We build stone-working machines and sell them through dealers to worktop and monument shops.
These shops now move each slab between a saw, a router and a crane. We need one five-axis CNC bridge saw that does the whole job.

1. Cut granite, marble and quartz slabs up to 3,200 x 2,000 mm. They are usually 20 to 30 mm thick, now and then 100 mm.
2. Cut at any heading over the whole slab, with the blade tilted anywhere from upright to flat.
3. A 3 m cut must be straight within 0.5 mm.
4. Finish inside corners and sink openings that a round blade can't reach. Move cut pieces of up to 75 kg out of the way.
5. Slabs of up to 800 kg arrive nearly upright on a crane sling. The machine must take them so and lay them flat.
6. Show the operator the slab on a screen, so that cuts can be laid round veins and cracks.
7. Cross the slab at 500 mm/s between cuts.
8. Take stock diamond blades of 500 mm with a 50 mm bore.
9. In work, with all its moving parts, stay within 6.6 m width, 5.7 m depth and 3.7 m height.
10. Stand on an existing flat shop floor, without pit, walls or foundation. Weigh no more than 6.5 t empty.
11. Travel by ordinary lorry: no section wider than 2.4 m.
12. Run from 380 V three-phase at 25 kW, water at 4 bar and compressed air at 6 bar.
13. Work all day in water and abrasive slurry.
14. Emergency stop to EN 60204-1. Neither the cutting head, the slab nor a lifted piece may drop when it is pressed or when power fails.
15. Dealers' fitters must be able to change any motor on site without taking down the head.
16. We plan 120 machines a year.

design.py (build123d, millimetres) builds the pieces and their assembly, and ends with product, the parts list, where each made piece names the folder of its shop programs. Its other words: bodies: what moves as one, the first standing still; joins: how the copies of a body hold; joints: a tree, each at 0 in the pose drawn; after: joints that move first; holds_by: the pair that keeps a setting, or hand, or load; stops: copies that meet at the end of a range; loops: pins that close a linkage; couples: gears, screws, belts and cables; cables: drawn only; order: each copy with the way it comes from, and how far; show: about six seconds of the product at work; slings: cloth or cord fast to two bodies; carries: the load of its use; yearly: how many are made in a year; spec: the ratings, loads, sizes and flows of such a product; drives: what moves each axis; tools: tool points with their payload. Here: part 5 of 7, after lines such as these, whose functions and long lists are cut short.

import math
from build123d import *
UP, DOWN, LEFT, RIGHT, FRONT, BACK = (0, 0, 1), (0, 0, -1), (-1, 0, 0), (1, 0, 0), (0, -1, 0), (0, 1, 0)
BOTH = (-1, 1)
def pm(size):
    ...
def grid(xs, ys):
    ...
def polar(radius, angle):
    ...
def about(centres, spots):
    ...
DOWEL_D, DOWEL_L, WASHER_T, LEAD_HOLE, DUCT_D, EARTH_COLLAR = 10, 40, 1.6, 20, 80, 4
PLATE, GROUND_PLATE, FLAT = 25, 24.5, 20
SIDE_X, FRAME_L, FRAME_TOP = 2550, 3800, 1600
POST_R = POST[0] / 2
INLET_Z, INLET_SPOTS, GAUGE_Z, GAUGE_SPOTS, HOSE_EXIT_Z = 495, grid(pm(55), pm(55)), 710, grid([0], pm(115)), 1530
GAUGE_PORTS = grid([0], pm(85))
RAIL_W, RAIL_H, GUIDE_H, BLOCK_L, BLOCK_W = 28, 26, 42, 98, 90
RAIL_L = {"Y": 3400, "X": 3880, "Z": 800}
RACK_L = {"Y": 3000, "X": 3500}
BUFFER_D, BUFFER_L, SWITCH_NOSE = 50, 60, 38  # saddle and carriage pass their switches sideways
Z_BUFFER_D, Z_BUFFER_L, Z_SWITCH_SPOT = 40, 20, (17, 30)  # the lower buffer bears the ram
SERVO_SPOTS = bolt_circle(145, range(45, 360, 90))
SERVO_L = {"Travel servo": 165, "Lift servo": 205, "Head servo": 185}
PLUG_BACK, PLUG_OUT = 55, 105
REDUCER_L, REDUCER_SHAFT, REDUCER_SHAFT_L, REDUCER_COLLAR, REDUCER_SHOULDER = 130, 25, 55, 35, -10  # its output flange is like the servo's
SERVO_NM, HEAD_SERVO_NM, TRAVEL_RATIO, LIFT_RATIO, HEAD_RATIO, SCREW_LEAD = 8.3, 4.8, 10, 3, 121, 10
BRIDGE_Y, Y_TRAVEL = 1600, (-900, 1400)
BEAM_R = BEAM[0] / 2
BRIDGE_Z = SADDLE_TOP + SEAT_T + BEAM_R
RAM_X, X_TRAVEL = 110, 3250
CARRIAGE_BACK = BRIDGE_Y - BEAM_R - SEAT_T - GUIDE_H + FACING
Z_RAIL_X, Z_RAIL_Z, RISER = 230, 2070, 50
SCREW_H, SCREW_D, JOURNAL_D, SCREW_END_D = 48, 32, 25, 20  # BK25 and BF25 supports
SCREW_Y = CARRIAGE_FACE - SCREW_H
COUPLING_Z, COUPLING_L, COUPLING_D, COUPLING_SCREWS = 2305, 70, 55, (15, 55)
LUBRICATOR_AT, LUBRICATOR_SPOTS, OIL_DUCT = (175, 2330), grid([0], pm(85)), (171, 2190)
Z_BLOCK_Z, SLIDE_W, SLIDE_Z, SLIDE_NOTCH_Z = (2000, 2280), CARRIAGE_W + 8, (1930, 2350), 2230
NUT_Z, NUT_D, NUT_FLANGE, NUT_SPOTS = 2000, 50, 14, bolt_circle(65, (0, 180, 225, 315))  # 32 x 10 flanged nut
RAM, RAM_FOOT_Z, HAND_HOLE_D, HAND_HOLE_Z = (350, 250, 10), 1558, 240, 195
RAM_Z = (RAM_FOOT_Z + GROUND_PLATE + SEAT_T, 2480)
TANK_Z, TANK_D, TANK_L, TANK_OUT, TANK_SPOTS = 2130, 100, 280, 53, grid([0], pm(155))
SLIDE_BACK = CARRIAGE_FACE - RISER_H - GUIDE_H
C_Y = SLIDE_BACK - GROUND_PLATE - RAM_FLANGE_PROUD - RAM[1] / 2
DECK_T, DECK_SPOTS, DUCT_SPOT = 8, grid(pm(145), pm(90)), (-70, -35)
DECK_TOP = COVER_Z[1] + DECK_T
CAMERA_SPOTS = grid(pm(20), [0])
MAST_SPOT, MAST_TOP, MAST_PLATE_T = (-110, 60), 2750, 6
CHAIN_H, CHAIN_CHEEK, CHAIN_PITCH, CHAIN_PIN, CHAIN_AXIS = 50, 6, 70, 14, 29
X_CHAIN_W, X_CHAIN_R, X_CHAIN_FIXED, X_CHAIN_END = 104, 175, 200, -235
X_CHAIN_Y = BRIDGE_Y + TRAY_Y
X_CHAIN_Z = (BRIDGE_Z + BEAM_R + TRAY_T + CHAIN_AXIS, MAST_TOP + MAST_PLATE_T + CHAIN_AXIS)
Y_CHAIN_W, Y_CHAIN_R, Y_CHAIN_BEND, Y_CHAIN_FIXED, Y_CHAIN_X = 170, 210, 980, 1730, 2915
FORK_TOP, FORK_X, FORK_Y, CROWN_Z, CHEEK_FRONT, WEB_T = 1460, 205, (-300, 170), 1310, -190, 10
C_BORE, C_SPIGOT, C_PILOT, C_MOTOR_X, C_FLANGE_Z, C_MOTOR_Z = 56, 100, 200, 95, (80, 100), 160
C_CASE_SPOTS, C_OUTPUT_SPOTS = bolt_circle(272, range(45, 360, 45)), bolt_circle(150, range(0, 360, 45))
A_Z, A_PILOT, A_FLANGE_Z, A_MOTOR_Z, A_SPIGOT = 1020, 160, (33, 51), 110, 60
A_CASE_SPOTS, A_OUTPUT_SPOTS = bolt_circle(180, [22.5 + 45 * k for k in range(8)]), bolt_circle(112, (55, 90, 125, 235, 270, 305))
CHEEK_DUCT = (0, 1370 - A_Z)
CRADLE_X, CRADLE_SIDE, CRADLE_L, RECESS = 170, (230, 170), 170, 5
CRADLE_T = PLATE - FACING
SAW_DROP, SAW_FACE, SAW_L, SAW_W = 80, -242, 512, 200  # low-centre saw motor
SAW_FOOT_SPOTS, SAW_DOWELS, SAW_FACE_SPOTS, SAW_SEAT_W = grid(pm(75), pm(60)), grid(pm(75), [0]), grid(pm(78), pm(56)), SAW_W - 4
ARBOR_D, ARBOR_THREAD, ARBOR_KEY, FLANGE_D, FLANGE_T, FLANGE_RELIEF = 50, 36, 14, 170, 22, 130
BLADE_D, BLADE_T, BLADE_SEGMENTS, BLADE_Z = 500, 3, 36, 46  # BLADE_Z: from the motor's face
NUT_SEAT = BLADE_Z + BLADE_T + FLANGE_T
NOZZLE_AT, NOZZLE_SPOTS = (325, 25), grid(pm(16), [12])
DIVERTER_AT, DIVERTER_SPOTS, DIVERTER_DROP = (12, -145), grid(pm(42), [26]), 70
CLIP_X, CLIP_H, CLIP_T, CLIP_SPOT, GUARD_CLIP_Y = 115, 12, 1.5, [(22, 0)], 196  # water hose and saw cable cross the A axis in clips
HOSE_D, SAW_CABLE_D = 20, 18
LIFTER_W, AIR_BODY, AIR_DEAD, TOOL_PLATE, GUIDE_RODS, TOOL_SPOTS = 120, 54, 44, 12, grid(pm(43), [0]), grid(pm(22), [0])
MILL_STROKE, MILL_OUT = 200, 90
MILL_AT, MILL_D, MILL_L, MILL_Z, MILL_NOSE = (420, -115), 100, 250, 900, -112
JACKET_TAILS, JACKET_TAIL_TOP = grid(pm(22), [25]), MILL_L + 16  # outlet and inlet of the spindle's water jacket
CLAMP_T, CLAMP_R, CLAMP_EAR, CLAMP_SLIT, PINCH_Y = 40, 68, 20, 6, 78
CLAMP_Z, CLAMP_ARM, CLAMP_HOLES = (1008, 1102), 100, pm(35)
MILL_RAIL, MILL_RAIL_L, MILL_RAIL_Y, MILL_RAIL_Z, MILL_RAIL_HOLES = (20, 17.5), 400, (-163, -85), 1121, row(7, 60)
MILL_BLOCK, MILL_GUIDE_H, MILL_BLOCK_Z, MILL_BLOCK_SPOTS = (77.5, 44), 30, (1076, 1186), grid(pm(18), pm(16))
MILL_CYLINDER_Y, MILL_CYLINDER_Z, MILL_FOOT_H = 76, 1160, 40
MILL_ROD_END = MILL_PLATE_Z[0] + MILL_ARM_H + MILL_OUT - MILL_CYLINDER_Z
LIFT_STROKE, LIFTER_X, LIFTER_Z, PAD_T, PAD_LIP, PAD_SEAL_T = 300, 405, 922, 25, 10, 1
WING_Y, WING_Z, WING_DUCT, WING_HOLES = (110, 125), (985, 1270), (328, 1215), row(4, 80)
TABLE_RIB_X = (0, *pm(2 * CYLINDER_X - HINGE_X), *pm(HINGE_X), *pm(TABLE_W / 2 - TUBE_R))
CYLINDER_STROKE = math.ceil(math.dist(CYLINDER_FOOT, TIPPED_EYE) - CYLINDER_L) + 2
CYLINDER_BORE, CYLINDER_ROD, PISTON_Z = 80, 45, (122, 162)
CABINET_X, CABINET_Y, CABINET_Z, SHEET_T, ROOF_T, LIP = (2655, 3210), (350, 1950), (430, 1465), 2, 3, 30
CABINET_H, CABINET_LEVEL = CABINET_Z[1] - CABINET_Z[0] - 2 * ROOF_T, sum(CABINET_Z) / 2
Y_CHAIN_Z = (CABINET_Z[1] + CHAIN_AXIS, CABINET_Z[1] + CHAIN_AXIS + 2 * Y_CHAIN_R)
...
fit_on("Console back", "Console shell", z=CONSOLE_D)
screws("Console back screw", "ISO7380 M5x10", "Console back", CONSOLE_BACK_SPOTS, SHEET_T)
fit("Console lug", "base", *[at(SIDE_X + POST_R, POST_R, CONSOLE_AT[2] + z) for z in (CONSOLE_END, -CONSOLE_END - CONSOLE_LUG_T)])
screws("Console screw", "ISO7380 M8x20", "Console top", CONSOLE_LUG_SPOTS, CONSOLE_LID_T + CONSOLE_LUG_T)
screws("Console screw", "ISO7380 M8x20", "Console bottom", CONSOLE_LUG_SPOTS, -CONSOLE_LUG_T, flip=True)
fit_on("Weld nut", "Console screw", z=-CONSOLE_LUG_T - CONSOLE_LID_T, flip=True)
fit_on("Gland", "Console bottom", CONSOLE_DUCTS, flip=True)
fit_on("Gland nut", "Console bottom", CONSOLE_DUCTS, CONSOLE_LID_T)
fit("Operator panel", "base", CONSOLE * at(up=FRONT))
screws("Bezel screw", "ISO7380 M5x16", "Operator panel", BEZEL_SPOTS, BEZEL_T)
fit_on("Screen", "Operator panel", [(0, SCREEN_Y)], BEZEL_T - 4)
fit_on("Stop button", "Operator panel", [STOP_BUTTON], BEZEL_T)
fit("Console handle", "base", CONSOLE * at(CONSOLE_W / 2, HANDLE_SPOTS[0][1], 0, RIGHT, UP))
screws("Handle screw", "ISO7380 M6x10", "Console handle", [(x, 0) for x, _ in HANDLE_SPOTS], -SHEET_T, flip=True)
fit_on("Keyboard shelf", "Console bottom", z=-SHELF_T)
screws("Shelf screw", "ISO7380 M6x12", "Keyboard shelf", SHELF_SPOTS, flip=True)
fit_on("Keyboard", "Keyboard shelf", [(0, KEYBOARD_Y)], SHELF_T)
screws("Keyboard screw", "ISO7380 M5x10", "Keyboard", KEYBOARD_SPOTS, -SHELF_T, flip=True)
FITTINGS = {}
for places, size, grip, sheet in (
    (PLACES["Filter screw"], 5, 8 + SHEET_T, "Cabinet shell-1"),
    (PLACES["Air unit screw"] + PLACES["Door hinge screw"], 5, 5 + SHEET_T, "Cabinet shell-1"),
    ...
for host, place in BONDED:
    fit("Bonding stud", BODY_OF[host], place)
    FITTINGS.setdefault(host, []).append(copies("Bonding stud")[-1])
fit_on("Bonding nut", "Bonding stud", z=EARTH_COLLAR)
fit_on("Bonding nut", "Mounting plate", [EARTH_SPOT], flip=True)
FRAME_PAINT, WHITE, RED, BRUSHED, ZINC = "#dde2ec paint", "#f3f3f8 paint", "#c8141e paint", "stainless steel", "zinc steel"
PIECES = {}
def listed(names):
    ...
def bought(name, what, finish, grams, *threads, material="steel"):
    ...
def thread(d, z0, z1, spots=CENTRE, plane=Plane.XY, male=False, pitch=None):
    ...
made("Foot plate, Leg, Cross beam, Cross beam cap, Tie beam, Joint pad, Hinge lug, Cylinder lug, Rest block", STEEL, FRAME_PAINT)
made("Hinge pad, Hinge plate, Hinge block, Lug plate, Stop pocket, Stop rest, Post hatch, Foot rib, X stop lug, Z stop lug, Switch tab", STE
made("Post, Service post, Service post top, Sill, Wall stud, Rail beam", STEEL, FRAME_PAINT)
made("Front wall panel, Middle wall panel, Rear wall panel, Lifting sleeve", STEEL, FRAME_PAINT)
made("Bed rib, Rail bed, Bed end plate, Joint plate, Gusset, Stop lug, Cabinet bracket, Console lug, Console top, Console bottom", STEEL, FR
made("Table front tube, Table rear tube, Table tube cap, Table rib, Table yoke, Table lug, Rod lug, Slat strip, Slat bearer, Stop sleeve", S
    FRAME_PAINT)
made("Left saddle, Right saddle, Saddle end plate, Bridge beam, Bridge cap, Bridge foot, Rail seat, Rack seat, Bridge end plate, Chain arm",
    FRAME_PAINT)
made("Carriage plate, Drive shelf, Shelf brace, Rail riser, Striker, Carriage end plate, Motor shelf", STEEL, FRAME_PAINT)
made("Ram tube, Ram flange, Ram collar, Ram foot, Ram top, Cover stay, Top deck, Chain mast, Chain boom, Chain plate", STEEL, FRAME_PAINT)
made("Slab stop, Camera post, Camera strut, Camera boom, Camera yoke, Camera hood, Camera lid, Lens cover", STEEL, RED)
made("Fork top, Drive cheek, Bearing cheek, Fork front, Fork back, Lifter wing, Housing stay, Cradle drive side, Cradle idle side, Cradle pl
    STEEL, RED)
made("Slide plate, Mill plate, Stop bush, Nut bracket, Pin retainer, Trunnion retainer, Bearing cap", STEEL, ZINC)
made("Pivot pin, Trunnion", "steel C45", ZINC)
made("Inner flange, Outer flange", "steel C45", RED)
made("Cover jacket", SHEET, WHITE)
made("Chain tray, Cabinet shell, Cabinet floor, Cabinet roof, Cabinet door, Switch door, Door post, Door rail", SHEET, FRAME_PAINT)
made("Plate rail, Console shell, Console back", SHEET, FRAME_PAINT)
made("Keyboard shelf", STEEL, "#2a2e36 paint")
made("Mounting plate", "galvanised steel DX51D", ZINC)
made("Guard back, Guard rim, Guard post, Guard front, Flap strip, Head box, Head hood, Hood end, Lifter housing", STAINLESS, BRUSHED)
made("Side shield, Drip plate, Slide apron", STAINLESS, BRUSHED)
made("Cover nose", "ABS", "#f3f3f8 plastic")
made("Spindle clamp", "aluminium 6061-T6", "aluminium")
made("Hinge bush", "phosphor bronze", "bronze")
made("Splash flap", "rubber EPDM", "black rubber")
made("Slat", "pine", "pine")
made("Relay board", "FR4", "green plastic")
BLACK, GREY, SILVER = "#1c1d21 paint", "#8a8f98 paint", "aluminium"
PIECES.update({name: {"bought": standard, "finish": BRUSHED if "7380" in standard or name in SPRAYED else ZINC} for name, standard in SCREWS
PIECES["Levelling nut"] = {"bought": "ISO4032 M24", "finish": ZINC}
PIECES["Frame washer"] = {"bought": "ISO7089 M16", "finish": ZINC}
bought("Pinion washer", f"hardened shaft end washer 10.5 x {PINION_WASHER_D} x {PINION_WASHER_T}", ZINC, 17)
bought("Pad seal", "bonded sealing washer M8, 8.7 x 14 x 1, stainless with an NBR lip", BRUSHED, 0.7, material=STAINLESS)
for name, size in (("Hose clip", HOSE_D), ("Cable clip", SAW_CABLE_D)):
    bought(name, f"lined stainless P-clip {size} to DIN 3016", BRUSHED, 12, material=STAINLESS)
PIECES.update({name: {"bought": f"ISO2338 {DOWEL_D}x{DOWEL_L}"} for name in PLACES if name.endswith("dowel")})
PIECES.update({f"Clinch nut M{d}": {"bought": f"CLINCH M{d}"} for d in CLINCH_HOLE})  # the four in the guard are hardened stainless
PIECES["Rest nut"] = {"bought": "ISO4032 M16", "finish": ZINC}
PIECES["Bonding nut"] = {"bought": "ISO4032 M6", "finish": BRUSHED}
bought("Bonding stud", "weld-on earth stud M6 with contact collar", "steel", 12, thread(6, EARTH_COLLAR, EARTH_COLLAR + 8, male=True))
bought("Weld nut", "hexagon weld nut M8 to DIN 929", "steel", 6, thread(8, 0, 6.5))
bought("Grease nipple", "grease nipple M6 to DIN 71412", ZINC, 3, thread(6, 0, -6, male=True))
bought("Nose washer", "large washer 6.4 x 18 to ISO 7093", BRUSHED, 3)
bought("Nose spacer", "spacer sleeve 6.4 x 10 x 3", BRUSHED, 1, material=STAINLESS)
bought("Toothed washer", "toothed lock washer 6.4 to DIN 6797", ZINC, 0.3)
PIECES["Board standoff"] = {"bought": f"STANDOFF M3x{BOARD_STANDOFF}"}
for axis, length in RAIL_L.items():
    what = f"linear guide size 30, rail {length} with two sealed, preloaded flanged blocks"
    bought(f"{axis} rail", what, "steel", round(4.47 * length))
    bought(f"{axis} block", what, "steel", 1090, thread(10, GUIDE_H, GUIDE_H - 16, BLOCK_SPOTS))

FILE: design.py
what = f"linear guide size 20, stainless, rail {MILL_RAIL_L} with two preloaded blocks, double seals and scrapers"
bought("Mill rail", what, BRUSHED, 880, material="stainless steel 440C")
bought("Mill block", what, BRUSHED, 300, thread(5, MILL_GUIDE_H, MILL_GUIDE_H - 8, MILL_BLOCK_SPOTS), material="stainless steel 440C")
for axis, length in RACK_L.items():
    what = f"helical rack and pinion set, module 2, 30 teeth, rack {length}"
    bought(f"{axis} rack", what, "blackened steel", round(4.1 * length))
    bought(f"{axis} pinion", what, "steel", 720)
for name, what, grams in (("Travel servo", "1.3 kW 8.3 Nm", 5100), ("Lift servo", "1.3 kW 8.3 Nm with 24 V brake", 7000),
    ("Head servo", "1 kW 4.8 Nm with 24 V brake", 6200)):
    bought(name, f"AC servo motor 380 V {what}, absolute encoder", BLACK, grams)
    bought(f"{name} rotor", PIECES[name]["bought"], "steel", 2300)
for name, ratio in (("Travel reducer", TRAVEL_RATIO), ("Lift reducer", LIFT_RATIO)):
    what = f"planetary reducer size 120 with square flange, {ratio}:1"
    bought(name, what, SILVER, 4200, thread(8, REDUCER_L, REDUCER_L - 20, SERVO_SPOTS))
    bought(f"{name} output", what, "steel", 1700, thread(10, -REDUCER_SHAFT_L, 22 - REDUCER_SHAFT_L))
    bought(f"{name} input", what, "steel", 550)
what = f"hollow cycloidal reducer {HEAD_RATIO}:1 with main bearings and lip seal"
bought("C reducer", what, GREY, 15000, thread(8, C_MOTOR_Z, C_MOTOR_Z - 20, about([(C_MOTOR_X, 0)], SERVO_SPOTS)))
bought("C reducer output", what, "steel", 11000, thread(12, 0, 24, C_OUTPUT_SPOTS))
bought("C reducer input", what, "steel", 900)
what = f"cycloidal reducer {HEAD_RATIO}:1 with main bearings and lip seal"
bought("A reducer", what, GREY, 8500, thread(8, A_MOTOR_Z, A_MOTOR_Z - 20, SERVO_SPOTS))
bought("A reducer output", what, "steel", 5000, thread(10, 0, 20, A_OUTPUT_SPOTS))
bought("A reducer input", what, "steel", 500)
for name, grams in (("Ball screw", 3800), ("Ball nut", 1100), ("Fixed support", 2400), ("Floating support", 1600)):
    bought(name, "ball screw set 32 x 10 with BK25 and BF25 bearing supports", "steel" if "Ball" in name else "blackened steel", grams)
bought("Coupling", "backlash-free jaw coupling 55, keyed bores 20 and 25", SILVER, 420,
    *[thread(6, COUPLING_D / 2, shaft / 2, [(0, z)], Plane.XZ) for z, shaft in zip(COUPLING_SCREWS, (SCREW_END_D, REDUCER_SHAFT))])
what = "BEARING 6210-2RS sealed stainless ball bearing 50 x 90 x 20"
bought("Bearing inner ring", what, BRUSHED, 170, material="stainless steel 440C")
bought("Bearing outer ring", what, BRUSHED, 290, material="stainless steel 440C")
what = "low-centre saw spindle motor 380 V 11 kW 2900 rpm"
bought("Saw motor", what, GREY, 52000, thread(8, 0, -18, SAW_FACE_SPOTS), thread(12, -SAW_DROP, 24 - SAW_DROP, SAW_FEET, Plane.XZ))
bought("Saw arbor", what, "steel", 22000, thread(ARBOR_THREAD, NUT_SEAT - 4, NUT_SEAT + 26, male=True, pitch=2))
bought("Arbor nut", "arbor nut M36 x 2, left-hand", "brass", 310, thread(ARBOR_THREAD, 0, 22, pitch=2), material="brass")
bought("Blade", f"segmented diamond saw blade {BLADE_D} x {ARBOR_D}", "steel", 4600)
bought("Water nozzles", "coolant manifold with two jointed hoses", "#27408f plastic", 400, material="acetal (POM)")
bought("Mill nozzle", "coolant block with one jointed hose", "#27408f plastic", 130, material="acetal (POM)")
bought("Diverter valve", "3/2 water solenoid valve G1/2, 24 V 8 W, IP67", "brass", 1300, material="brass")
bought("Line laser", "line laser module 24 V 1 W, IP67", BLACK, 150, material="aluminium")
what = f"pneumatic cylinder 40 x {MILL_STROKE} with feet, stainless rod, floating joint, end locks and reed switches"
bought("Mill cylinder", what, SILVER, 1200, material="aluminium")
bought("Mill piston", what, "stainless steel", 650, thread(10, MILL_ROD_END, MILL_ROD_END - 18, male=True))
what = f"guided pneumatic cylinder 40 x {LIFT_STROKE} with stainless rods, end lock and reed switches"
bought("Lifter cylinder", what, SILVER, 4000, material="aluminium")
bought("Lifter piston", what, "stainless steel", 2600, thread(8, -TOOL_PLATE, 0, TOOL_SPOTS))
bought("Vacuum tank", "vacuum reservoir 2 litres with battery-fed alarm, which sounds between 50 and 10% vacuum", SILVER, 1250, material="aluminium")
bought("Vacuum pad", "vacuum pad 176 x 150, aluminium with an EPDM lip", "#6f7480 paint", 1200, material="aluminium")
what = "milling spindle motor 380 V 3.2 kW 18000 rpm, water-cooled, M12 tool thread"
bought("Mill motor", what, BRUSHED, 7500)
bought("Mill rotor", what, "steel", 2800, thread(12, MILL_NOSE, MILL_NOSE + 18))
bought("Finger bit", "diamond finger bit 10 with M12 stud", "steel", 65, thread(12, 0, 16, male=True))
bought("Valve island", "pneumatic valve island 24 V 8 W with 5/3 closed-centre valves, vacuum ejector whose valve opens without current, "
    "non-return valve and vacuum switch", GREY, 1400,
    material="aluminium")
bought("Camera", "sealed industrial camera 24 V 4 W with lens", BLACK, 700, thread(5, 0, -10, CAMERA_SPOTS), material="aluminium")
bought("Lubricator", "automatic lubricator 24 V 20 W, 0.5 litre, nine metered outlets", GREY, 2200, material="aluminium")
what = f"hydraulic cylinder {CYLINDER_BORE}/{CYLINDER_ROD} x {CYLINDER_STROKE}, 160 bar, with spherical eyes, and load-holding valves on both ports"
bought("Cylinder barrel", what, BLACK, 16000)
bought("Cylinder rod", what, "chrome", 11500)
bought("Hydraulic pack", "hydraulic power pack 380 V 2.2 kW, 100 bar, 9 l/min, 40 litre tank, with relief valve, and 24 V starter and 4/3 valve",
    GREY, 75000)
bought("Water valve", "flanged water solenoid valve 24 V 10 W with pressure switch and metering orifice", "#2b1618 paint", 2100)
bought("Flow gauge", "bypass water flow indicator", "#8d96a3 plastic", 150, material="PC")
bought("Buffer", f"cellular polyurethane rubber buffer {BUFFER_D} x {BUFFER_L} with M8 stud, 200 J in 42", "black rubber", 110, thread(8, 0, -16, male=True))
bought("Z buffer", f"solid polyurethane rubber buffer {Z_BUFFER_D} x {Z_BUFFER_L}, 95 Shore A, with M8 stud", "black rubber", 55,
    thread(8, 0, -16, male=True))
for name in ("Limit switch", "Z limit switch", "Table switch"):
    bought(name, "inductive proximity sensor M12 x 1, 24 V, range 10, with lock nut", "chrome", 30, thread(12, 0, -30, male=True, pitch=1),
        material="brass")
for which, (start, end) in (Y_BELLOWS | X_BELLOWS).items():
    bought(f"{which} bellows", f"{which.lower()} way cover of pleated, coated fabric", "#0d0e10 plastic", round(2 * (end - start)), material="fabric")
for axis, width, grams in (("X", X_CHAIN_W, 6600), ("Y", Y_CHAIN_W, 4600)):
    what = f"drag chain {CHAIN_H} x {width} with end brackets and tie combs"
    bought(f"{axis} chain", what, "#1b1c1e plastic", grams, material="PA6")
    bought(f"{axis} chain anchor", what, GREY, 350)
for name, what, grams in (
    ("Servo drive", "servo drive 380 V 1.5 kW, 5.4 A, 17 A peak, with braking resistor, quick stop and safe torque off", 2600),
    ("Saw inverter", "inverter 380 V 15 kW 32 A with heat sink, fan, braking resistor, quick stop and safe torque off", 7500),
    ("Mill inverter", "inverter 380 V 4 kW 9 A with heat sink, fan, braking resistor, quick stop and safe torque off", 2200),
    ("Motion controller", "CNC motion controller 24 V 25 W with I/O", 1200),
    ("Main switch", "main switch with circuit breaker, 3 poles 50 A, and extension shaft", 900),
    ("Line filter", "line filter 380 V 63 A", 2800),
    ("Contactor", "contactor 65 A with mirror contact, coil 24 V", 1200),
    ("Control breaker", "circuit breaker, 3 poles 4 A", 350),
    ("Power supply", "power supply 380 V to 24 V 15 A", 1100),
    ("Safety relay", "two-channel safety relay 24 V with monitored reset, one instant and three timed contact sets of 6 A", 850),
    ("Terminal strip", "terminal strip with fuses and earth bar", 900),
):
    bought(name, what, "#3a3e46 plastic", grams, material="PC-ABS V0")
bought("Filter fan", "filter fan 24 V 12 W, IP55", "#c9ced8 plastic", 900, material="ABS V0")
bought("Outlet filter", "outlet filter, IP55", "#c9ced8 plastic", 300, material="ABS V0")
for name, size in (("Gland", GLAND_D), ("Mains gland", MAINS_GLAND_D)):
    bought(name, f"cable gland M{size} x 1.5", "black plastic", 20, thread(size, 0, -12, male=True, pitch=1.5), material="PA6")
    bought(f"{name} nut", f"gland lock nut M{size} x 1.5", "black plastic", 4, thread(size, 0, 6, pitch=1.5), material="PA6")
bought("Lead grommet", f"rubber grommet {LEAD_HOLE}", "black rubber", 3, material="rubber EPDM")
bought("Cable sleeve", f"rubber cable grommet {C_SPIGOT} x {C_BORE}", "black rubber", 110, material="rubber EPDM")
for name in ("Roof grommet", "Floor grommet"):
    bought(name, "rubber membrane cable entry grommet {} x {}, IP55".format(*CABLE_ENTRY), "black rubber", 85, material="rubber EPDM")
for name, grams in (("Y rail", 800), ("Y rack", 540), ("X rail", 910), ("X rack", 620), ("Foot", 530), ("Collar", 410)):
    bought(f"{name} bedding", "steel-filled epoxy bedding resin, cast in place", "#55585e plastic", grams, material="epoxy resin")
for name, size in (("Duct bush", DUCT_D), ("Post bush", POST_DUCT_D)):
    bought(name, f"rubber push-in cable grommet {size}", "black rubber", size // 2, material="rubber EPDM")
bought("Door gasket", f"self-adhesive hollow EPDM rubber seal {GASKET_W} x {GASKET_H}", "black rubber", 400, material="rubber EPDM")
bought("Switch handle", "door-locking rotary handle for the main switch, padlockable, IP65", "#d8262c plastic", 70, material="PA6")
bought("Sensor box", "sensor terminal box 24 V 4 A with six M12 sockets, IP67", "#e3b505 plastic", 160, material="PBT-GF30")
bought("Air unit", "compressed air filter and regulator G1/4 with gauge", GREY, 520, material="aluminium")
for name in ("Door hinge", "Door hinge leaf"):
    bought(name, "cabinet hinge 52 x 80", "#3a3444 paint", 75, material="zinc")
bought("Door lock spindle", "quarter-turn cabinet lock for a double-bit key", BLACK, 31, thread(5, CATCH_Z - CAM_T, CATCH_Z + 10), material="zinc")
bought("Door lock cam", "ramped steel cam 38 with an 8 square hole", ZINC, 60)
bought("Door lock", "quarter-turn cabinet lock for a double-bit key", BLACK, 45, thread(LOCK_D, 0, -20, male=True, pitch=1.5), material="zinc")
bought("Door lock nut", "lock nut M22 x 1.5", ZINC, 12, thread(LOCK_D, 0, 6, pitch=1.5))
for name, finish in (("Signal tower", "#dfe1e8"), ("Green lamp", "#12c29a"), ("Amber lamp", "#ffd98a"), ("Red lamp", "#ff3b4a")):
    bought(name, "signal tower 24 V 5 W, three lamps", f"{finish} plastic", 150, material="PC")
for name, finish, grams in (("Operator panel", "#1a1c22", 6500), ("Screen", "#dbe6f7", 900)):
    bought(name, "CNC operator panel 24 V 60 W with 17 inch screen and keys", f"{finish} plastic", grams, material="PC-ABS V0")
PIECES["Operator panel"]["threads"] = thread(LOCK_D, BEZEL_T, BEZEL_T - 22, [STOP_BUTTON], pitch=1.5)
bought("Stop button", "emergency stop button M22, two break contacts, 24 V", "#d8262c plastic", 60, thread(LOCK_D, 0, -20, male=True, pitch=1.5),
    material="PA6")
bought("Keyboard", "sealed industrial keyboard", "black plastic", 900, thread(5, 0, 10, KEYBOARD_SPOTS), material="ABS")
bought("Console handle", "bow handle 120", BLACK, 110, thread(6, 0, 12, [(x, 0) for x, _ in HANDLE_SPOTS]), material="aluminium")

# ---- Joins: MIG on mild steel, TIG on stainless, the stud gun for bonding studs
def pick(names):
    """Copies from a list of pieces ("Post") and single copies ("Post-2")."""
    return [copy for name in listed(names) for copy in (copies(name) if name in PLACES else [name])]


def place_of(copy):
    name, _, number = copy.rpartition("-")
    return PLACES[name][int(number) - 1]


def some(name, first, last):
    return ", ".join(copies(name)[first - 1:last])


def join(names, onto, how="weld", count=1):
    """Joins each copy to the nearest of the others."""
    def nearest(copy):
        return sorted(pick(onto), key=lambda other: (place_of(other).position - place_of(copy).position).length)[:count]

    return [[copy, other, how] for copy in pick(names) for other in nearest(copy)]


PANELS, CHEEKS, TABLE_TUBES = "Front wall panel, Middle wall panel, Rear wall panel", "Drive cheek, Bearing cheek", "Table front tube, Table rear tube"
POSTS, POST_TOPS = "Post, Service post", "Post, Service post top"
BASE_FEET, POST_FEET = some("Foot plate", 1, 8), some("Foot plate", 9, 12)
JOINS = [
    *join("Foot plate", f"Leg, {POSTS}"),
    *join("Leg, Cross beam cap, Joint pad, Hinge pad, Cylinder lug", "Cross beam"),
    *join("Hinge lug", "Hinge plate"),
    *join("Tie beam", "Cross beam", count=2),
    *join("Rest block", "Tie beam"),
    *join(f"{POSTS}, Wall stud, {PANELS}, Joint plate, Gusset, Cabinet bracket", "Sill"),
    *join(f"{POST_TOPS}, Wall stud, {PANELS}, Bed rib, Rail bed", "Rail beam"),
    *join(f"{POST_TOPS}, Bed rib, Bed end plate, Stop lug", "Rail bed"),
    *join("Lifting sleeve", "Middle wall panel", count=2),
    *join("Gusset", "Joint plate"),
    *join("Service post top, Console lug-2", "Service post"),
    *join("Console lug-1", "Service post top"),
    *join("Table rib", TABLE_TUBES, count=2),
    *join("Table tube cap, Slat strip, Stop sleeve", TABLE_TUBES),
    *join("Table yoke", "Table rib", count=2),
    *join("Slat bearer", "Table rib", count=len(TABLE_RIB_X)),
    *join("Hinge block", "Table rib"),
    *join("Table lug", "Lug plate"),
    *join("Stop rest", "Stop pocket"),
    *join("Stop rest-2, Stop rest-4", "Table front tube"),
    *join("Rod lug", "Table yoke"),
    *join("Hinge bush", "Table lug", "press"),
    *join("Bridge foot, Foot rib, Bridge cap, Rail seat, Rack seat, Bridge end plate, X stop lug", "Bridge beam"),
    *join("Foot rib", "Bridge foot"),
    *join("Switch tab", "Rail seat-2"),
    *join("Chain arm", "Bridge cap"),
    *join("Drive shelf, Shelf brace, Rail riser, Striker, Z stop lug", "Carriage plate"),
    *join("Shelf brace", "Drive shelf"),
    *join("Ram flange, Ram collar, Ram top, Cover stay", "Ram tube"),
    *join("Camera post, Chain mast", "Top deck"),
    *join("Camera post, Camera boom", "Camera strut"),
    *join("Camera yoke", "Camera boom"),
    *join("Camera lid", "Camera hood"),
    *join("Chain mast, Chain plate", "Chain boom"),
    *join(f"{CHEEKS}, Fork front, Fork back", "Fork top"),
    *join("Fork front, Fork back", CHEEKS, count=2),
    *join(some("Housing stay", 1, 2), "Lifter wing-1"),
    *join(some("Housing stay", 3, 4), "Lifter wing-2"),
    *join("Cradle drive side, Cradle idle side", "Cradle plate"),
    *join("Guard rim, Guard post", "Guard back"),
    *join("Hood end", "Head hood"),
    *join("Cabinet floor, Cabinet roof, Plate rail", "Cabinet shell"),
    *join("Console top, Console bottom", "Console shell"),
    *join("Board standoff", "Mounting plate", "press"),
    *[[copy, host, "press" if "Clinch" in copy else "weld"] for host, fittings in FITTINGS.items() for copy in fittings],
    *join("Weld nut", "Console top, Console bottom"),
    *join("Door rail", "Cabinet floor, Cabinet roof"),
    *join("Door gasket", "Switch door, Cabinet door", "glue"),
    *join("Y rail bedding, Y rack bedding", "Rail bed", "glue"),
    *join("X rail bedding, X rack bedding, Foot bedding, Collar bedding", "Rail seat, Rack seat, Bridge foot, Ram collar", "glue"),
    *join("Duct bush", f"Top deck, {CHEEKS}", "press"),
    *join("Post bush", "Service post, Service post top", "press"),
    *join("Bridge dowel", "Left saddle, Right saddle", "press"),
    *join("Frame dowel", "Joint pad", "press"),
    *join("Ram dowel", "Slide plate", "press"),
    *join("Ram foot dowel", "Ram collar", "press"),
    *join("Saw motor dowel", "Cradle plate", "press"),
    *join("Cable sleeve", "Fork top", "press"),
    *join("Screen", "Operator panel", "glue"),
    *[[f"{which} bellows-{side + 1}", f"{plate}-{2 * side + end + 1}", "glue"] for side in (0, 1) for end, which in enumerate(Y_BELLOWS)
        for plate in ("Bed end plate", "Saddle end plate")],
    *[[f"{which} bellows-1", f"{plate}-{end + 1}", "glue"] for end, which in enumerate(X_BELLOWS)
        for plate in ("Bridge end plate", "Carriage end plate")],
    *join("X chain anchor", "X chain", "snap"),
    *join("Y chain anchor", "Y chain", "snap"),
]


# ---- Order of assembly
def put(names, way=None, travel=120, side=0, own=UP):
    """One step for each piece and direction. Without a way, a copy comes along an axis of its own; side keeps the left or right copies."""
    steps = {}
    for copy in pick(names):
        place = place_of(copy)
        if side * place.position.X >= 0:
            start = way or tuple(round(v, 4) + 0.0 for v in (place * Pos(*own)).position - place.position)
            steps.setdefault((copy.rpartition("-")[0], start), []).append(copy)
    return [{"put": group, "from": start, "travel": travel} for (_, start), group in steps.items()]


def unit(names, way, travel=200):
    """The parts of one bought unit go in together."""
    return [{"put": pick(names), "from": way, "travel": travel}]


def poured(names):
    return [{"put": [copy], "in_place": "poured"} for copy in pick(names)]


def built(name, steps, *path):
    """A group that is built aside and then comes in along a path, given from its place outward."""
    return [{"group": name, "steps": steps}, {"put": [f"@{name}"], "path": path}]


def fittings(host):
    """A piece's clinch nuts and bonding studs."""
    return put(", ".join(FITTINGS[host]), travel=15)


def with_fittings(host, *path):
    return built(f"{host} with nuts", put(host) + fittings(host), *path)


def side_frame(s):
    steps = put("Sill, Wall stud, Rail beam", UP, side=s) + put(f"{POSTS}, Service post top", (s, 0, 0), 300, s)
    steps += put(f"{POST_FEET}, Joint plate", DOWN, side=s)
    steps += put("Rail bed", UP, side=s) + put(PANELS, side=s, own=DOWN) + put("Lifting sleeve", RIGHT, 250, s) + put("Bed rib", side=s, own=RIGHT)
    steps += put("Gusset", (-s, 0, 0), 400, s) + put("Bed end plate, Stop lug", UP, side=s) + put("Cabinet bracket, Console lug", RIGHT, side=s)
    steps += put(f"{some('Levelling nut', 17, 24)}, {some('Levelling screw', 17, 24)}", UP, 80, s)
    return built(f"{SIDE_NAME[s]} frame", steps + fittings("Cabinet bracket-2") * (s > 0), (0, 0, 400))


def parts_of(name, number, *parts):
    return ", ".join(f"{name}{part}-{number}" for part in ("", *parts))


def reducer_unit(name, number, way):
    return unit(parts_of(name, number, " output", " input"), way)


def flange_screws(name, number):
    """Down beside the reducer's motor flange, in under it, and down."""
    middle = place_of(f"{name}-{number}").position.X
    return [{"put": [copy], "path": [(0, 0, 30), (math.copysign(25, place_of(copy).position.X - middle), 0, 0), (0, 0, 200)]}
            for copy in pick(some(f"{name} screw", 4 * number - 3, 4 * number))]


def servo_unit(name, number, way):
    return unit(parts_of(name, number, " rotor"), way) + put(some(f"{name} screw", 4 * number - 3, 4 * number), travel=250)


def guides(axis, length, way):
    """Rails first, against their shoulders, then their screws, then each block from beyond its rail's end."""
    def travel(block_copy):
        return round((place_of(f"{axis} rail-1").position - place_of(block_copy).position).dot(Vector(way)) + (length + BLOCK_L) / 2 + 5)

    blocks = sorted(copies(f"{axis} block"), key=travel, reverse=True)
    return put(f"{axis} rail, {axis} rail screw") + [step for copy in blocks for step in put(copy, way, travel(copy))]


def travel_drive(number, pinion):
    steps = reducer_unit("Travel reducer", number, UP) + put(pinion, DOWN) + put(f"Pinion washer-{number}, Pinion screw-{number}")
    return built(f"travel drive {number}", steps, (0, 0, 500)) + flange_screws("Travel reducer", number) + servo_unit("Travel servo", number, UP)


def cabinet_door(number, way):
    pan, leaf_screws = f"{DOOR_PANS[number - 1]}-1", some("Door leaf screw", 4 * number - 3, 4 * number)
    steps = put(pan) + fittings(pan) + put(f"Door gasket-{number}, Bonding nut-{number + 2}")
    steps += unit(parts_of("Door lock", number, " spindle"), RIGHT) + put(f"Door lock nut-{number}, Door lock cam-{number}, Cam screw-{number}")
    steps += [step for n in (2 * number - 1, 2 * number) for step in unit(parts_of("Door hinge", n, " leaf"), way)]
    return built(DOORS[number - 1], steps + put(leaf_screws), (0, 25 * way[1], 0), (100, 0, 0))


ORDER = [
    # Base and side frames
    *put("Cross beam, Tie beam", UP, 250), *put(f"Leg, {BASE_FEET}", DOWN), *put("Cross beam cap, Joint pad, Rest block, Hinge pad"),
    *put("Cylinder lug", BACK),
    *put(f"{some('Levelling nut', 1, 16)}, {some('Levelling screw', 1, 16)}"), *side_frame(-1), *side_frame(1),
    *put("Frame washer, Frame bolt, Frame dowel, Rest nut, Rest screw, Table switch, Bonding nut-5", travel=80),
    # Table
    *unit("Cylinder barrel-1, Cylinder rod-1", UP), *unit("Cylinder barrel-2, Cylinder rod-2", UP),
    *[step for n in (1, 2) for step in built(f"hinge bracket {n}", put(f"Hinge plate-{n}, {some('Hinge lug', 2 * n - 1, 2 * n)}", FRONT), (0, -120, 0))],
    *put("Hinge bolt"),
    *built("table frame", put(f"{TABLE_TUBES}, Table rib, Table yoke", UP) + put("Stop sleeve, Stop rest, Stop pocket", FRONT, 120)
        + put("Table tube cap, Slat strip, Slat bearer") + put("Hinge block, Rod lug", DOWN)
        + [step for n in (1, 2) for step in built(f"table bracket {n}", put(f"Lug plate-{n}, Table lug-{n}", DOWN) + put(f"Hinge bush-{n}"), (0, 0, -120))]
        + put("Lug plate bolt"), (0, 0, 1700)),
    *put("Pivot pin, Grease nipple, Pin retainer, Pin screw", travel=90),
    *[step for n in (1, 2) for step in built(f"slab stop {n}", put(f"Slab stop-{n}, Stop bush-{n}"), (0, 0, 120))],
    *put("Slab stop bolt", travel=180), *put("Slat, Slat screw", travel=90),
    # Y axis and bridge
    *poured("Y rail bedding, Y rack bedding"), *guides("Y", RAIL_L["Y"], FRONT), *put("Y rack, Y rack screw"),
    *put("Left saddle, Right saddle, Y block screw"), *travel_drive(1, "Y pinion-1"), *travel_drive(2, "Y pinion-2"),
    *put("Saddle end plate", UP, 400), *put("Saddle end screw", travel=30),
    *built("bridge weldment", put("Bridge beam, Bridge cap, Chain arm, Rail seat, Rack seat") + fittings("Chain arm-1") + put("Bridge foot", DOWN)
        + put("Foot rib, Bridge end plate, X stop lug, Switch tab", FRONT, 250) + poured("X rail bedding, X rack bedding, Foot bedding"), (0, 0, 500)),
    *put("Bridge dowel, Bridge bolt, Chain tray, Tray screw, X rack, X rack screw", travel=60),
    # Carriage
    *guides("X", RAIL_L["X"], RIGHT),
    *built("carriage weldment", put("Carriage plate, Rail riser") + put("Drive shelf, Shelf brace, Striker", BACK, 300) + put("Z stop lug", FRONT)
        + fittings("Carriage plate-1"), (0, -500, 0)),
    *put("X block screw, Bonding nut-6, Bonding nut-7"), *travel_drive(3, "X pinion-1"), *put("Carriage end plate", FRONT, 300),
    *put("Carriage end screw", travel=30),
    *put("Buffer, Limit switch, Z buffer, Z limit switch", travel=60), *put(f"Lubricator, Lubricator screw, Sensor box-1, {some('Sensor box screw', 1, 2)}"),
    *put("Side shield, Shield screw"), *guides("Z", RAIL_L["Z"], UP),
    *unit("Ball screw, Ball nut, Fixed support, Floating support", FRONT), *put("Support screw, Coupling"),
    *built("lift drive", put("Motor shelf") + reducer_unit("Lift reducer", 1, UP) + flange_screws("Lift reducer", 1)
        + servo_unit("Lift servo", 1, UP), (0, 0, 300)), *put("Motor shelf screw, Coupling set screw"),
    # Ram and C axis
    *put("Nut bracket", FRONT), *put("Ball nut screw", travel=40), *put("Drip plate, Drip plate screw", DOWN),
    *built("slide", put("Slide plate, Slide apron, Apron screw", BACK), (0, -120, 0)), *put("Z block screw, Nut bracket screw"),
    *built("ram weldment", put("Ram tube, Ram top, Cover stay") + put("Ram collar", DOWN) + put("Ram flange", own=BACK)
        + poured("Collar bedding"), (0, -400, 0)),
    *put("Ram bolt, Ram dowel, Vacuum tank, Tank screw"), *put("Ram foot, Ram foot screw, Ram foot dowel", DOWN),
    *built("C drive", reducer_unit("C reducer", 1, UP) + servo_unit("Head servo", 1, UP), (0, 0, -400)), *put("C reducer screw", travel=200),
    # Fork, A axis and saw
    *built("fork weldment", put("Fork top") + put(f"{CHEEKS}, Fork front, Fork back", DOWN, 600) + fittings("Fork back-1")
           + put(f"Bonding nut-9, Duct bush-2, Duct bush-3, Sensor box-2, {some('Sensor box screw', 3, 4)}"), (0, 0, -60), (0, -700, 0)),
    *put("Fork screw, Cable sleeve, Diverter valve, Diverter screw", DOWN, 250),
    *[step for s, n in zip(BOTH, (1, 2)) for step in built(f"wing {n}", put(f"Lifter wing-{n}, {some('Housing stay', 2 * n - 1, 2 * n)}"), (s * 120, 0, 0))],
    *put("Wing screw", travel=60),
    *reducer_unit("A reducer", 1, LEFT), *put("A reducer screw", travel=150), *servo_unit("Head servo", 2, LEFT),

    *built("cradle weldment", put("Cradle plate, Cradle drive side, Cradle idle side, Hose clip-1, Cable clip, Clip screw-1, Clip screw-3"),
        (RECESS + 0.3, 0, 0), (0, 0, -250)), *put("Cradle screw"),
    *put("Trunnion"), *unit("Bearing inner ring, Bearing outer ring", RIGHT), *put("Trunnion retainer, Trunnion screw, Bearing cap, Cap screw"),
    *unit("Saw motor, Saw arbor", DOWN), *put("Saw motor screw, Saw motor dowel", travel=60),
    *built("guard", put("Guard back, Guard post") + with_fittings("Guard rim-1", (0, -120, 0)) + put("Splash flap, Flap strip", own=DOWN)
        + put("Flap screw, Hose clip-2, Clip screw-2"), (0, -200, 0)),
    *put("Guard screw, Inner flange, Blade, Outer flange, Arbor nut", FRONT), *with_fittings("Guard front-1", (0, -120, 0)),
    *put("Guard front screw, Water nozzles, Nozzle screw, Line laser, Laser screw", FRONT),
    # Milling spindle, lifters and head covers
    *guides("Mill", MILL_RAIL_L, UP),
    *built("milling slide", put("Mill plate, Spindle clamp", RIGHT) + put("Clamp screw, Pinch screw, Mill nozzle, Mill nozzle screw")
        + unit("Mill cylinder, Mill piston", UP), (400, 0, 0)),
    *put("Mill block screw, Mill cylinder screw", travel=300),
    {"put": pick("Mill motor, Mill rotor"), "path": [(0, 0, 360), (300, 0, 0)]}, *put("Finger bit", DOWN, 30),
    *unit("Lifter cylinder-1, Lifter piston-1", BACK), *unit("Lifter cylinder-2, Lifter piston-2", BACK), *put("Lifter screw, Vacuum pad, Pad seal, Pad screw"),
    *put("Lifter housing", BACK, 200), *put("Housing screw", travel=30), *put("Head box", travel=400, own=RIGHT), *put("Box screw", travel=15),
    *[step for s, n in zip(BOTH, (1, 2)) for step in built(f"hood {n}", put(f"Head hood-{n}") + put(f"Hood end-{n}, Hood end-{n + 2}", DOWN, 200),
        (s * 400, 0, 0))], *put("Hood screw", travel=15),
    # Slide cover, camera arm and chain mast
    *put("Cover jacket", FRONT, 600), *put("Jacket screw, Cover nose, Nose spacer, Nose washer, Nose screw", travel=200),
    *built("top frame", put("Top deck, Camera post, Camera strut, Camera boom, Camera yoke, Chain mast, Chain boom, Chain plate")
        + fittings("Top deck-1"), (0, 0, 300)), *put("Deck screw, Bonding nut-8, Duct bush-1, Lead grommet-1, Lead grommet-2, Valve island, Valve screw", travel=60),
    *built("camera head", put("Camera hood") + fittings("Camera hood-1") + put("Camera lid") + put("Camera", DOWN, 250)
        + put("Camera screw, Lead grommet-3, Lens cover, Lens cover screw"), (0, -200, 0)), *put("Yoke screw"),
    # Cabinet, console and services
    *built("cabinet", put("Cabinet shell") + fittings("Cabinet shell-1") + with_fittings("Cabinet roof-1", (0, 0, 120)) + put("Cabinet floor", DOWN)
           + with_fittings("Plate rail-1", (120, 0, 0)) + with_fittings("Plate rail-2", (120, 0, 0)) + put("Door rail", RIGHT), (700, 0, 0)),
    *put("Bonding nut-1, Bonding nut-2, Cabinet screw, Mains gland, Mains gland nut"),
    *built("switchgear", put("Mounting plate") + fittings("Mounting plate-1") + put("Board standoff", own=DOWN)
        + put(f"Relay board, Board screw, {', '.join(DEVICES)}, Device screw, Toothed washer, Earth stud, Bonding nut-10", travel=250), (700, 0, 0)),
    *put("Mounting plate screw, Filter fan, Outlet filter, Filter screw, Roof grommet, Floor grommet, Air unit, Air unit screw"),
    *put(f"{some('Gland', 1, 3)}, {some('Gland nut', 1, 3)}", travel=78),
    *unit("Signal tower, Green lamp, Amber lamp, Red lamp", UP), *put("Tower screw"),
    *with_fittings("Door post-1", (120, 0, 0)), *put("Door post screw"), *cabinet_door(1, FRONT), *cabinet_door(2, BACK),
    *put("Door hinge screw, Switch handle, Switch handle screw", travel=40),
    *built("console", put("Console shell") + fittings("Console shell-1") + put("Console top") + with_fittings("Console bottom-1", (0, 0, -120))
           + put("Weld nut, Gland-4, Gland-5, Gland nut-4, Gland nut-5, Console handle, Handle screw")
           + unit("Operator panel, Screen", (*polar(1, CONSOLE_SWING - 90), 0)) + put("Stop button, Bezel screw, Console back, Console back screw")
           + put("Keyboard shelf", DOWN) + put("Shelf screw, Keyboard, Keyboard screw", travel=30), (300, -300, 0)),
    *put("Console screw, Post bush, Water valve, Water valve screw, Flow gauge, Gauge screw, Post hatch, Hatch screw", travel=60),
    *put("Hydraulic pack", RIGHT, 600), *put("Pack screw"),
    # Chains and bellows
    *unit("Y chain, Y chain anchor", RIGHT, 400), *put("Y anchor screw", travel=30), *unit("X chain, X chain anchor", UP, 100),
    *put("X anchor screw", travel=30),
    *put("Front bellows, Rear bellows", UP, 200), *put("Left bellows, Right bellows", FRONT, 80),
]


# ---- Cables and hoses: a route is a list of corners, each on a body
CABLES, BEND = [], 3.6  # bend radius, in diameters
ORANGE, DARK, GREEN, BLUE, TEAL, PALE = "#e8590c rubber", "black rubber", "#2f9e44 rubber", "#2b6fd6 plastic", "#5fb3b8 rubber", "#9a9da5 rubber"
EARTH, OIL = "#b5c918 rubber", "#e6dfc2 plastic"


def on(body, *points, place=Location()):
    return [(body, (place * Pos(*point)).position, None) for point in points]


def by(copy, *points):
    """Corners in a copy's own coordinates."""
    return on(BODY_OF[copy], *points, place=place_of(copy))


def heading(body, point, way):
    """A point of the head where a free loop begins or ends, with its direction."""
    return [(body, (HEAD * Pos(*point)).position, Vector(way).normalized())]


def cable(d, finish, route):
    """Rounds the corners."""
    ways = [(b[1] - a[1]).normalized() for a, b in zip(route, route[1:])]
    through = []
    for (body, point, way), before, after in zip(route, ways[:1] + ways, ways + ways[-1:]):
        turn = 0 if way else before.get_angle(after)
        reach = d * max(BEND * math.tan(math.radians(turn / 2)), 1)
        through += [(body, point - before * reach, before), (body, point + after * reach, after)] if turn > 1 else [(body, point, way or before)]
    CABLES.append({"d": d, "finish": finish, "through": [[body, [round(v, 2) for v in point], [round(v, 4) for v in way]]
        for body, point, way in through]})


def in_chain(copy, line, across, inward, bodies):
    """Along a drag chain's lower run, round its bend and along its upper run."""
    run, bend, upper = line.edges()
    place, route = place_of(copy), []
    for body, edge, share in zip(bodies, (run, *[bend] * 5, upper), (0, 0, 0.25, 0.5, 0.75, 1, 1)):
        point, way = edge @ share + (edge % share).cross(Vector(UP)) * inward + Vector(0, 0, across), edge % share
        route.append((body, (place * Pos(point)).position, (place * Pos(way)).position - place.position))
    return route


def cables_through(grommet):
    """The size of each cable that passes a grommet in the cabinet's roof or floor, and a plane across it there."""
    origin, found = PLACES[grommet][0].position, []
    level = origin.Z + ROOF_T / 2
    for lead in CABLES:
        for (_, a, leaving), (_, b, arriving) in zip(lead["through"], lead["through"][1:]):
            if (a[2] - level) * (b[2] - level) < 0 and math.dist(a[:2], tuple(origin)[:2]) < CABLE_ENTRY[0] / 2:
                reach = math.dist(a, b) / 3
                run = Edge.make_bezier(a, Vector(a) + Vector(leaving) * reach, Vector(b) - Vector(arriving) * reach, b)
                share = min((k / 2000 for k in range(2001)), key=lambda share: abs((run @ share).Z - level))
                found.append((lead["d"], Plane(run @ share - origin, z_dir=run % share)))
    return found


def stud(number):
    """Onto a bonding stud."""
    return by(f"Bonding stud-{number}", (0, 0, 45), (0, 0, EARTH_COLLAR + 8))


def plug(servo):
    z = SERVO_L[servo.rpartition("-")[0]] - PLUG_BACK
    return by(servo, (PLUG_OUT + 55, 0, z), (PLUG_OUT, 0, z))


def socket(box, number, out=30):
    return by(box, (0, SENSOR_PORTS[number], SENSOR_PORT_Z + out), (0, SENSOR_PORTS[number], SENSOR_PORT_Z))


def switch_tail(copy):
    return by(copy, (0, 0, -34), (0, 0, -54))


def terminal(device, level, step=0):
    """From a terminal in the cabinet, up or down to a level on the mounting plate."""
    name, _, number = device.rpartition("-")
    _, height, depth, places = DEVICES.get(name, (0, BOARD[1] - 6, 2 * BOARD_STANDOFF + 4, [BOARD_AT]))
    x, y = places[int(number) - 1]
    return by("Mounting plate-1", *[(x + step, v, ROOF_T + depth / 2) for v in (y + math.copysign(height / 2, level - y), level)])


# Lanes in the chains: across, and toward the outside of the Y chain's bend
LANES = {
    "water": (25, 0), "air": (41, 0), "saw": (5, 0), "mill": (-11, 7), "A": (-11, -7), "C": (-24, 7), "Z": (-24, -7), "X": (-37, -8),
    "camera": (-34, 12), "valves": (-41, 7), "valve power": (41, 9), "carriage": (-34, 1), "left Y": (-52, -7), "right Y": (-52, 7), "left end": (-61, -7),
    "right end": (-61, 0),
    "bridge earth": (-61, 7), "carriage earth": (41, -9), "ram earth": (15, -10), "fork earth": (15, 10),
}
Y_LANE_SPREAD, ROOF_BEND, TOP_LEVEL = 1.2, 1875, 400
X_LINE, Y_LINE = x_chain_line(), y_chain_line()


def from_cabinet(lane, device, step=0, level=TOP_LEVEL):
    across, out = LANES[lane]
    x, y = Y_CHAIN_X + across * Y_LANE_SPREAD, ROOF_BEND - out
    return terminal(device, level, step) + on("base", (x, y, CABINET_LEVEL + level), (x, y, Y_CHAIN_Z[0] - out))


def y_chain(lane):
    across, out = LANES[lane]
    return in_chain("Y chain-1", Y_LINE, across * Y_LANE_SPREAD, -out, ["base"] * 6 + ["bridge"])


def onto_beam(lane, y=None, z=None):
    across, out = LANES[lane]
    y, z = y or X_CHAIN_Y + across, z or X_CHAIN_Z[0] + out
    return y_chain(lane) + on("bridge", (Y_CHAIN_X + across * Y_LANE_SPREAD, X_CHAIN_Y + across, Y_CHAIN_Z[1] + out),
        (SIDE_X + 200, X_CHAIN_Y + across, Y_CHAIN_Z[1] + out), (SIDE_X - 20, y, z))


def to_ram(lane):
    across, out = LANES[lane]
    return onto_beam(lane) + in_chain("X chain-1", X_LINE, -across, out, ["bridge"] * 6 + ["ram"])


def over_boom(lane):
    return X_CHAIN_Z[1] - LANES[lane][1]


def along_boom(lane):
    """Level on the chain plate, until the carriage lies behind."""
    across, z = LANES[lane][0], over_boom(lane)
    x = RAM_X + MAST_SPOT[0] - 68 + across
    return to_ram(lane) + on("ram", (x, X_CHAIN_Y + across, z), (x, C_Y + MAST_SPOT[1], z))

def z_loop(lane, y):
    """A hanging loop behind the beam, from the ram back to the carriage."""
    across, out = LANES[lane]
    x, foot = X_CHAIN_END + 110, BRIDGE_Z + BEAM_R + 110
    return to_ram(lane) + on("ram", (x, X_CHAIN_Y + across, X_CHAIN_Z[1] - out), (x, y, X_CHAIN_Z[1] + 5), (x, y, DECK_TOP)) + on("carriage",
        (x, y, foot), (RAM_X, y, foot))


def down_the_ram(x, y, top, foot):
    """Through the deck and the hollow C reducer, at a place (x, y) in its bore."""
    duct = (DUCT_SPOT[0] + x, DUCT_SPOT[1] - 8 + y)
    return on("ram", (*duct, top), (*duct, FORK_TOP + 250), (x, y, FORK_TOP + 135), place=HEAD) + on("fork", (x, y, foot), place=HEAD)


def to_fork(lane, x, y, foot):
    return along_boom(lane) + down_the_ram(x, y, over_boom(lane), foot)


def in_fork(*points):
    return on("fork", *points, place=HEAD)


def a_loop(s):
    """Hangs from the fork in a bow behind the A axis and passes forward over it; tilting the cradle straightens the bow."""
    x, z = s * CLIP_X, A_Z + CRADLE_T + CLIP_H
    return heading("fork", (x, 0, 1260), (0, 1, -1)) + heading("cradle", (x, 71, z + 31), (0, -2, -3)) + heading("cradle", (x, 8, z), FRONT)


def to_lifter(s, y, z, dx, dz):
    """Out through a cheek at (y, z), and back through the wing's duct."""
    x, level = s * (WING_DUCT[0] + dx), WING_DUCT[1] + dz
    return in_fork((s * 120, y, z), (x, y, z), (x, y, level), (x, WING_Y[1] + AIR_BODY + 36 + dx, level))


# Motors: one hybrid cable carries each servo's power, brake and encoder
DUCT_Z, BEAM_TOP = A_Z + CHEEK_DUCT[1], BRIDGE_Z + BEAM_R
X_PLUG = plug("Travel servo-3")[0][1]
cable(12, ORANGE, from_cabinet("left Y", "Servo drive-1") + onto_beam("left Y", BRIDGE_Y + 24, BEAM_TOP + 7)
    + on("bridge", (-2416, BRIDGE_Y + 24, BEAM_TOP + 7), (-2416, BRIDGE_Y + 190, BEAM_TOP + 7)) + plug("Travel servo-1"))
cable(12, ORANGE, from_cabinet("right Y", "Servo drive-2") + y_chain("right Y") + by("Travel servo-2", (277, 0, 105)) + plug("Travel servo-2"))
cable(12, ORANGE, from_cabinet("X", "Servo drive-3") + z_loop("X", 1790) + on("carriage", (RAM_X, 1790, X_PLUG.Z), (X_PLUG.X, 1700, X_PLUG.Z))
    + plug("Travel servo-3"))
cable(12, ORANGE, from_cabinet("Z", "Servo drive-4") + z_loop("Z", 1805) + on("carriage", (RAM_X, 1805, 2440)) + plug("Lift servo-1"))
cable(12, DARK, from_cabinet("C", "Servo drive-5") + along_boom("C") + on("ram", (-70, -8, over_boom("C")), (-70, -8, DECK_TOP - 100), place=HEAD) + plug("Head servo-1"))
cable(12, DARK, from_cabinet("A", "Servo drive-6") + to_fork("A", -21, 0, DUCT_Z + 15) + in_fork((-410, 0, DUCT_Z + 15)) + plug("Head servo-2"))
CLIP_Z, DIVERTER_Z = A_Z + CRADLE_T + CLIP_H, FORK_TOP - PLATE - DIVERTER_DROP
cable(SAW_CABLE_D, DARK, from_cabinet("saw", "Saw inverter-1", 70, -45) + to_fork("saw", -8, 16, 1350) + in_fork((-CLIP_X, -50, 1320)) + a_loop(-1)
    + on("cradle", (-CLIP_X, -90, CLIP_Z), (20, -90, CLIP_Z), (20, SAW_FACE - SAW_BOX_Z[1], CLIP_Z), place=HEAD))
cable(12, DARK, from_cabinet("mill", "Mill inverter-1", level=TOP_LEVEL + 20) + to_fork("mill", 16, 14, DUCT_Z + 16)
    + in_fork((330, 14, DUCT_Z + 16), (470, 78, 1360), (470, 78, 1135)) + on("mill slide", (470, -14, 1135), (470, -14, 1290), place=HEAD)
    + by("Mill motor-1", (0, 0, 1290 - MILL_Z), (0, 0, 275)))

# Water and air; the water hose has a bore of 14, and gives 3 cubic metres an hour at 4 bar
WATER_X, AIR_X = (Y_CHAIN_X + LANES[lane][0] * Y_LANE_SPREAD for lane in ("water", "air"))
cable(HOSE_D, TEAL, by("Water valve-1", (0, 0, -40), (0, 0, -115))
    + on("base", (SIDE_X, POST_R, HOSE_EXIT_Z), (2795, POST_R, HOSE_EXIT_Z), (2795, 600, CABINET_Z[1] + 16), (2795, 1960, Y_CHAIN_Z[0]),
        (WATER_X, 1960, Y_CHAIN_Z[0]))
      + to_fork("water", 12, -12, DIVERTER_Z) + by("Diverter valve-1", (0, -35, DIVERTER_DROP)))
BEHIND_GUARD, MILL_LOOP_Z = SAW_FACE + CLIP_H, 935
cable(HOSE_D, TEAL, by("Diverter valve-1", (30, 0, DIVERTER_DROP), (CLIP_X - DIVERTER_AT[0], 0, DIVERTER_DROP)) + a_loop(1)
    + on("cradle", (CLIP_X, BEHIND_GUARD, CLIP_Z), (CLIP_X, BEHIND_GUARD, 1220), (NOZZLE_AT[0], BEHIND_GUARD, 1210), (NOZZLE_AT[0], -395, 1185), place=HEAD)
    + by("Water nozzles-1", (0, 90, 14), (0, 56, 14)))
# The bit's water cools the milling spindle on its way: a hanging loop to the jacket, and a short hose from there to the nozzle
JACKET_BOW_Z, JACKET_LOOP_Z = MILL_Z + JACKET_TAIL_TOP + 48, 1040
JACKET_OUT, JACKET_IN = (by("Mill motor-1", (*spot, JACKET_TAIL_TOP), (*spot, JACKET_BOW_Z - MILL_Z)) for spot in JACKET_TAILS)
cable(10, TEAL, by("Diverter valve-1", (30, -20, 30), (95, -20, 30)) + in_fork((107, -22, DUCT_Z + 6), (355, -22, DUCT_Z + 6), (355, 30, JACKET_LOOP_Z))
    + on("mill slide", *[(438, 0, z) for z in (JACKET_LOOP_Z, JACKET_BOW_Z)], place=HEAD) + JACKET_IN[::-1])
cable(10, TEAL, JACKET_OUT + on("mill slide", *[(352, -30, z) for z in (JACKET_BOW_Z, MILL_LOOP_Z)], place=HEAD)
    + by("Mill nozzle-1", (MILL_TAIL[0], MILL_LOOP_Z - CLAMP_Z[0] - CLAMP_T / 2, MILL_TAIL[2]), MILL_TAIL))
cable(8, BLUE, by("Air unit-1", (0, 30, 45), (0, Y_CHAIN_Z[0] - AIR_UNIT_AT[1], 45)) + on("base", (AIR_X, 1850, Y_CHAIN_Z[0])) + along_boom("air")
    + by("Valve island-1", (-190, -150, 275), (25, -130, 150), (25, -130, 25), (25, -60, 25)))
for (_, v), depth in zip(GAUGE_PORTS, (-18, -32)):
    cable(6, TEAL, by("Flow gauge-1", (0, v, 0), (0, v, depth - 24)) + by("Water valve-1", (-60, 60, depth), (-60, 0, depth), (-17, 0, depth)))
MILL_PORTS_Y = MILL_CYLINDER_Y - AIR_BODY / 2
AIR_LINES = [  # place in the C bore, level in the fork, and the rest of the way
    ((23, 2), DUCT_Z + 4, in_fork((120, 24, DUCT_Z + 4), (258, 24, DUCT_Z + 4), (258, MILL_PORTS_Y, DUCT_Z + 4))),
    ((16, 3), DUCT_Z - 4, in_fork((120, 24, DUCT_Z - 4), (250, 24, DUCT_Z - 4), (250, 24, MILL_CYLINDER_Z + 20),
        (250, MILL_PORTS_Y, MILL_CYLINDER_Z + 20))),
    *[((x, y), z, to_lifter(s, out, z, dx, 5) + by(f"Lifter cylinder-{n}", (0, AIR_BODY / 2 + 36 + dx, port), (0, AIR_BODY / 2, port)))
      for s, n, spots in ((-1, 1, ((-18, -13), (-11, -18))), (1, 2, ((8, 4), (1, 4))))
      for (x, y), z, out, dx, port in zip(spots, (DUCT_Z - 2, DUCT_Z - 10), (-5, -5), (4, -4), (325, 20))],
    *[((x, y), DUCT_Z - 18, to_lifter(s, 3, DUCT_Z - 18, -4, -4)
        + by(f"Lifter cylinder-{n}", *[(s * u, 80, v) for u, v in ((-75, 105), (-25, 105), (-25, 310), (40, 310))])
        + by(f"Vacuum pad-{n}", (0, -50, -40), (0, -50, 0)))
      for s, n, x, y in ((-1, 1, -10, -9), (1, 2, -6, -1))],
]
for k, ((x, y), z, rest) in enumerate(AIR_LINES):
    port_y, port_z = -54 + 9 * (k % 4), 28 + 10 * (k // 4)
    cable(6, BLUE, by("Valve island-1", (-42, port_y, port_z), (-70, port_y, port_z)) + down_the_ram(x, y, DECK_TOP + port_z, z) + rest)
# Behind the island's non-return valve, the tank keeps the pads' vacuum if air or power fails. While the vacuum switch reports a piece,
# the lifters are locked out, and Z lifts it: drawn in, they would pull it against blade and bit.
HAND_HOLE_LEVEL = RAM_Z[0] + HAND_HOLE_Z + 70
cable(6, BLUE, by("Valve island-1", (-42, -18, 28), (-70, -18, 28)) + on("ram", (-52, -12, DECK_TOP + 28), (-52, -12, DECK_TOP - 80),
    (-20, -70, HAND_HOLE_LEVEL), place=HEAD) + by("Vacuum tank-1", (0, HAND_HOLE_LEVEL - TANK_Z, TANK_OUT), (0, -TANK_L / 2, TANK_OUT)))

# Hydraulic hoses, along the floor to each cylinder's foot
for k, (n, port) in enumerate(grid((1, 2), CYLINDER_PORTS)):
    x, y, out = 165 + 23 * k, -290 - 20 * k, 125 + 20 * (k % 2)
    foot = place_of(f"Cylinder barrel-{n}").position.X
    route = by("Hydraulic pack-1", (x, -170, 330), (x, y, 330), (x, y, -190)) + on("base", (2350, PACK_Y + y, 9), (1200, 1030 - 20 * k, 9),
        (foot + 340, 930 - 20 * k, 9))
    cable(15, DARK, route + by(f"Cylinder barrel-{n}", (out, 0, 0), (out, 0, port), (66, 0, port)))

# Oil lines to the X blocks, and in a rolling loop to the Z blocks and the ball nut; the Y blocks and the racks are greased by hand
for k, (x, z) in enumerate(X_BLOCKS):
    outlet, level, drop, y = (20, 12, -12, -20)[k], BEAM_TOP + 40 - 6 * k, math.copysign(70 + 8 * (k % 2), x), CARRIAGE_BACK + 9
    corners = [(LUBRICATOR_AT[0] - outlet, level), (drop, level), (drop, BRIDGE_Z + z), (x - math.copysign(BLOCK_L / 2, x), BRIDGE_Z + z)]
    cable(4, OIL, by("Lubricator-1", (outlet, -70, 9)) + on("carriage", *[(RAM_X + u, y, v) for u, v in corners]))
OIL_Y, NUT_PORT_Z = SLIDE_BACK + 6, NUT_Z - NUT_FLANGE / 2
Z_OIL = [
    (2130, [(130, OIL_Y, 2130), (130, OIL_Y, NUT_PORT_Z), (100, OIL_Y, NUT_PORT_Z), (37, SCREW_Y - 15, NUT_PORT_Z)]),
    *[(level, [(x, OIL_Y, level), (x, OIL_Y, z + math.copysign(BLOCK_L / 2, level - z))])
      for (x, z), level in zip(grid(pm(Z_RAIL_X), Z_BLOCK_Z), (2140, 2150, 2170, 2160))],
]
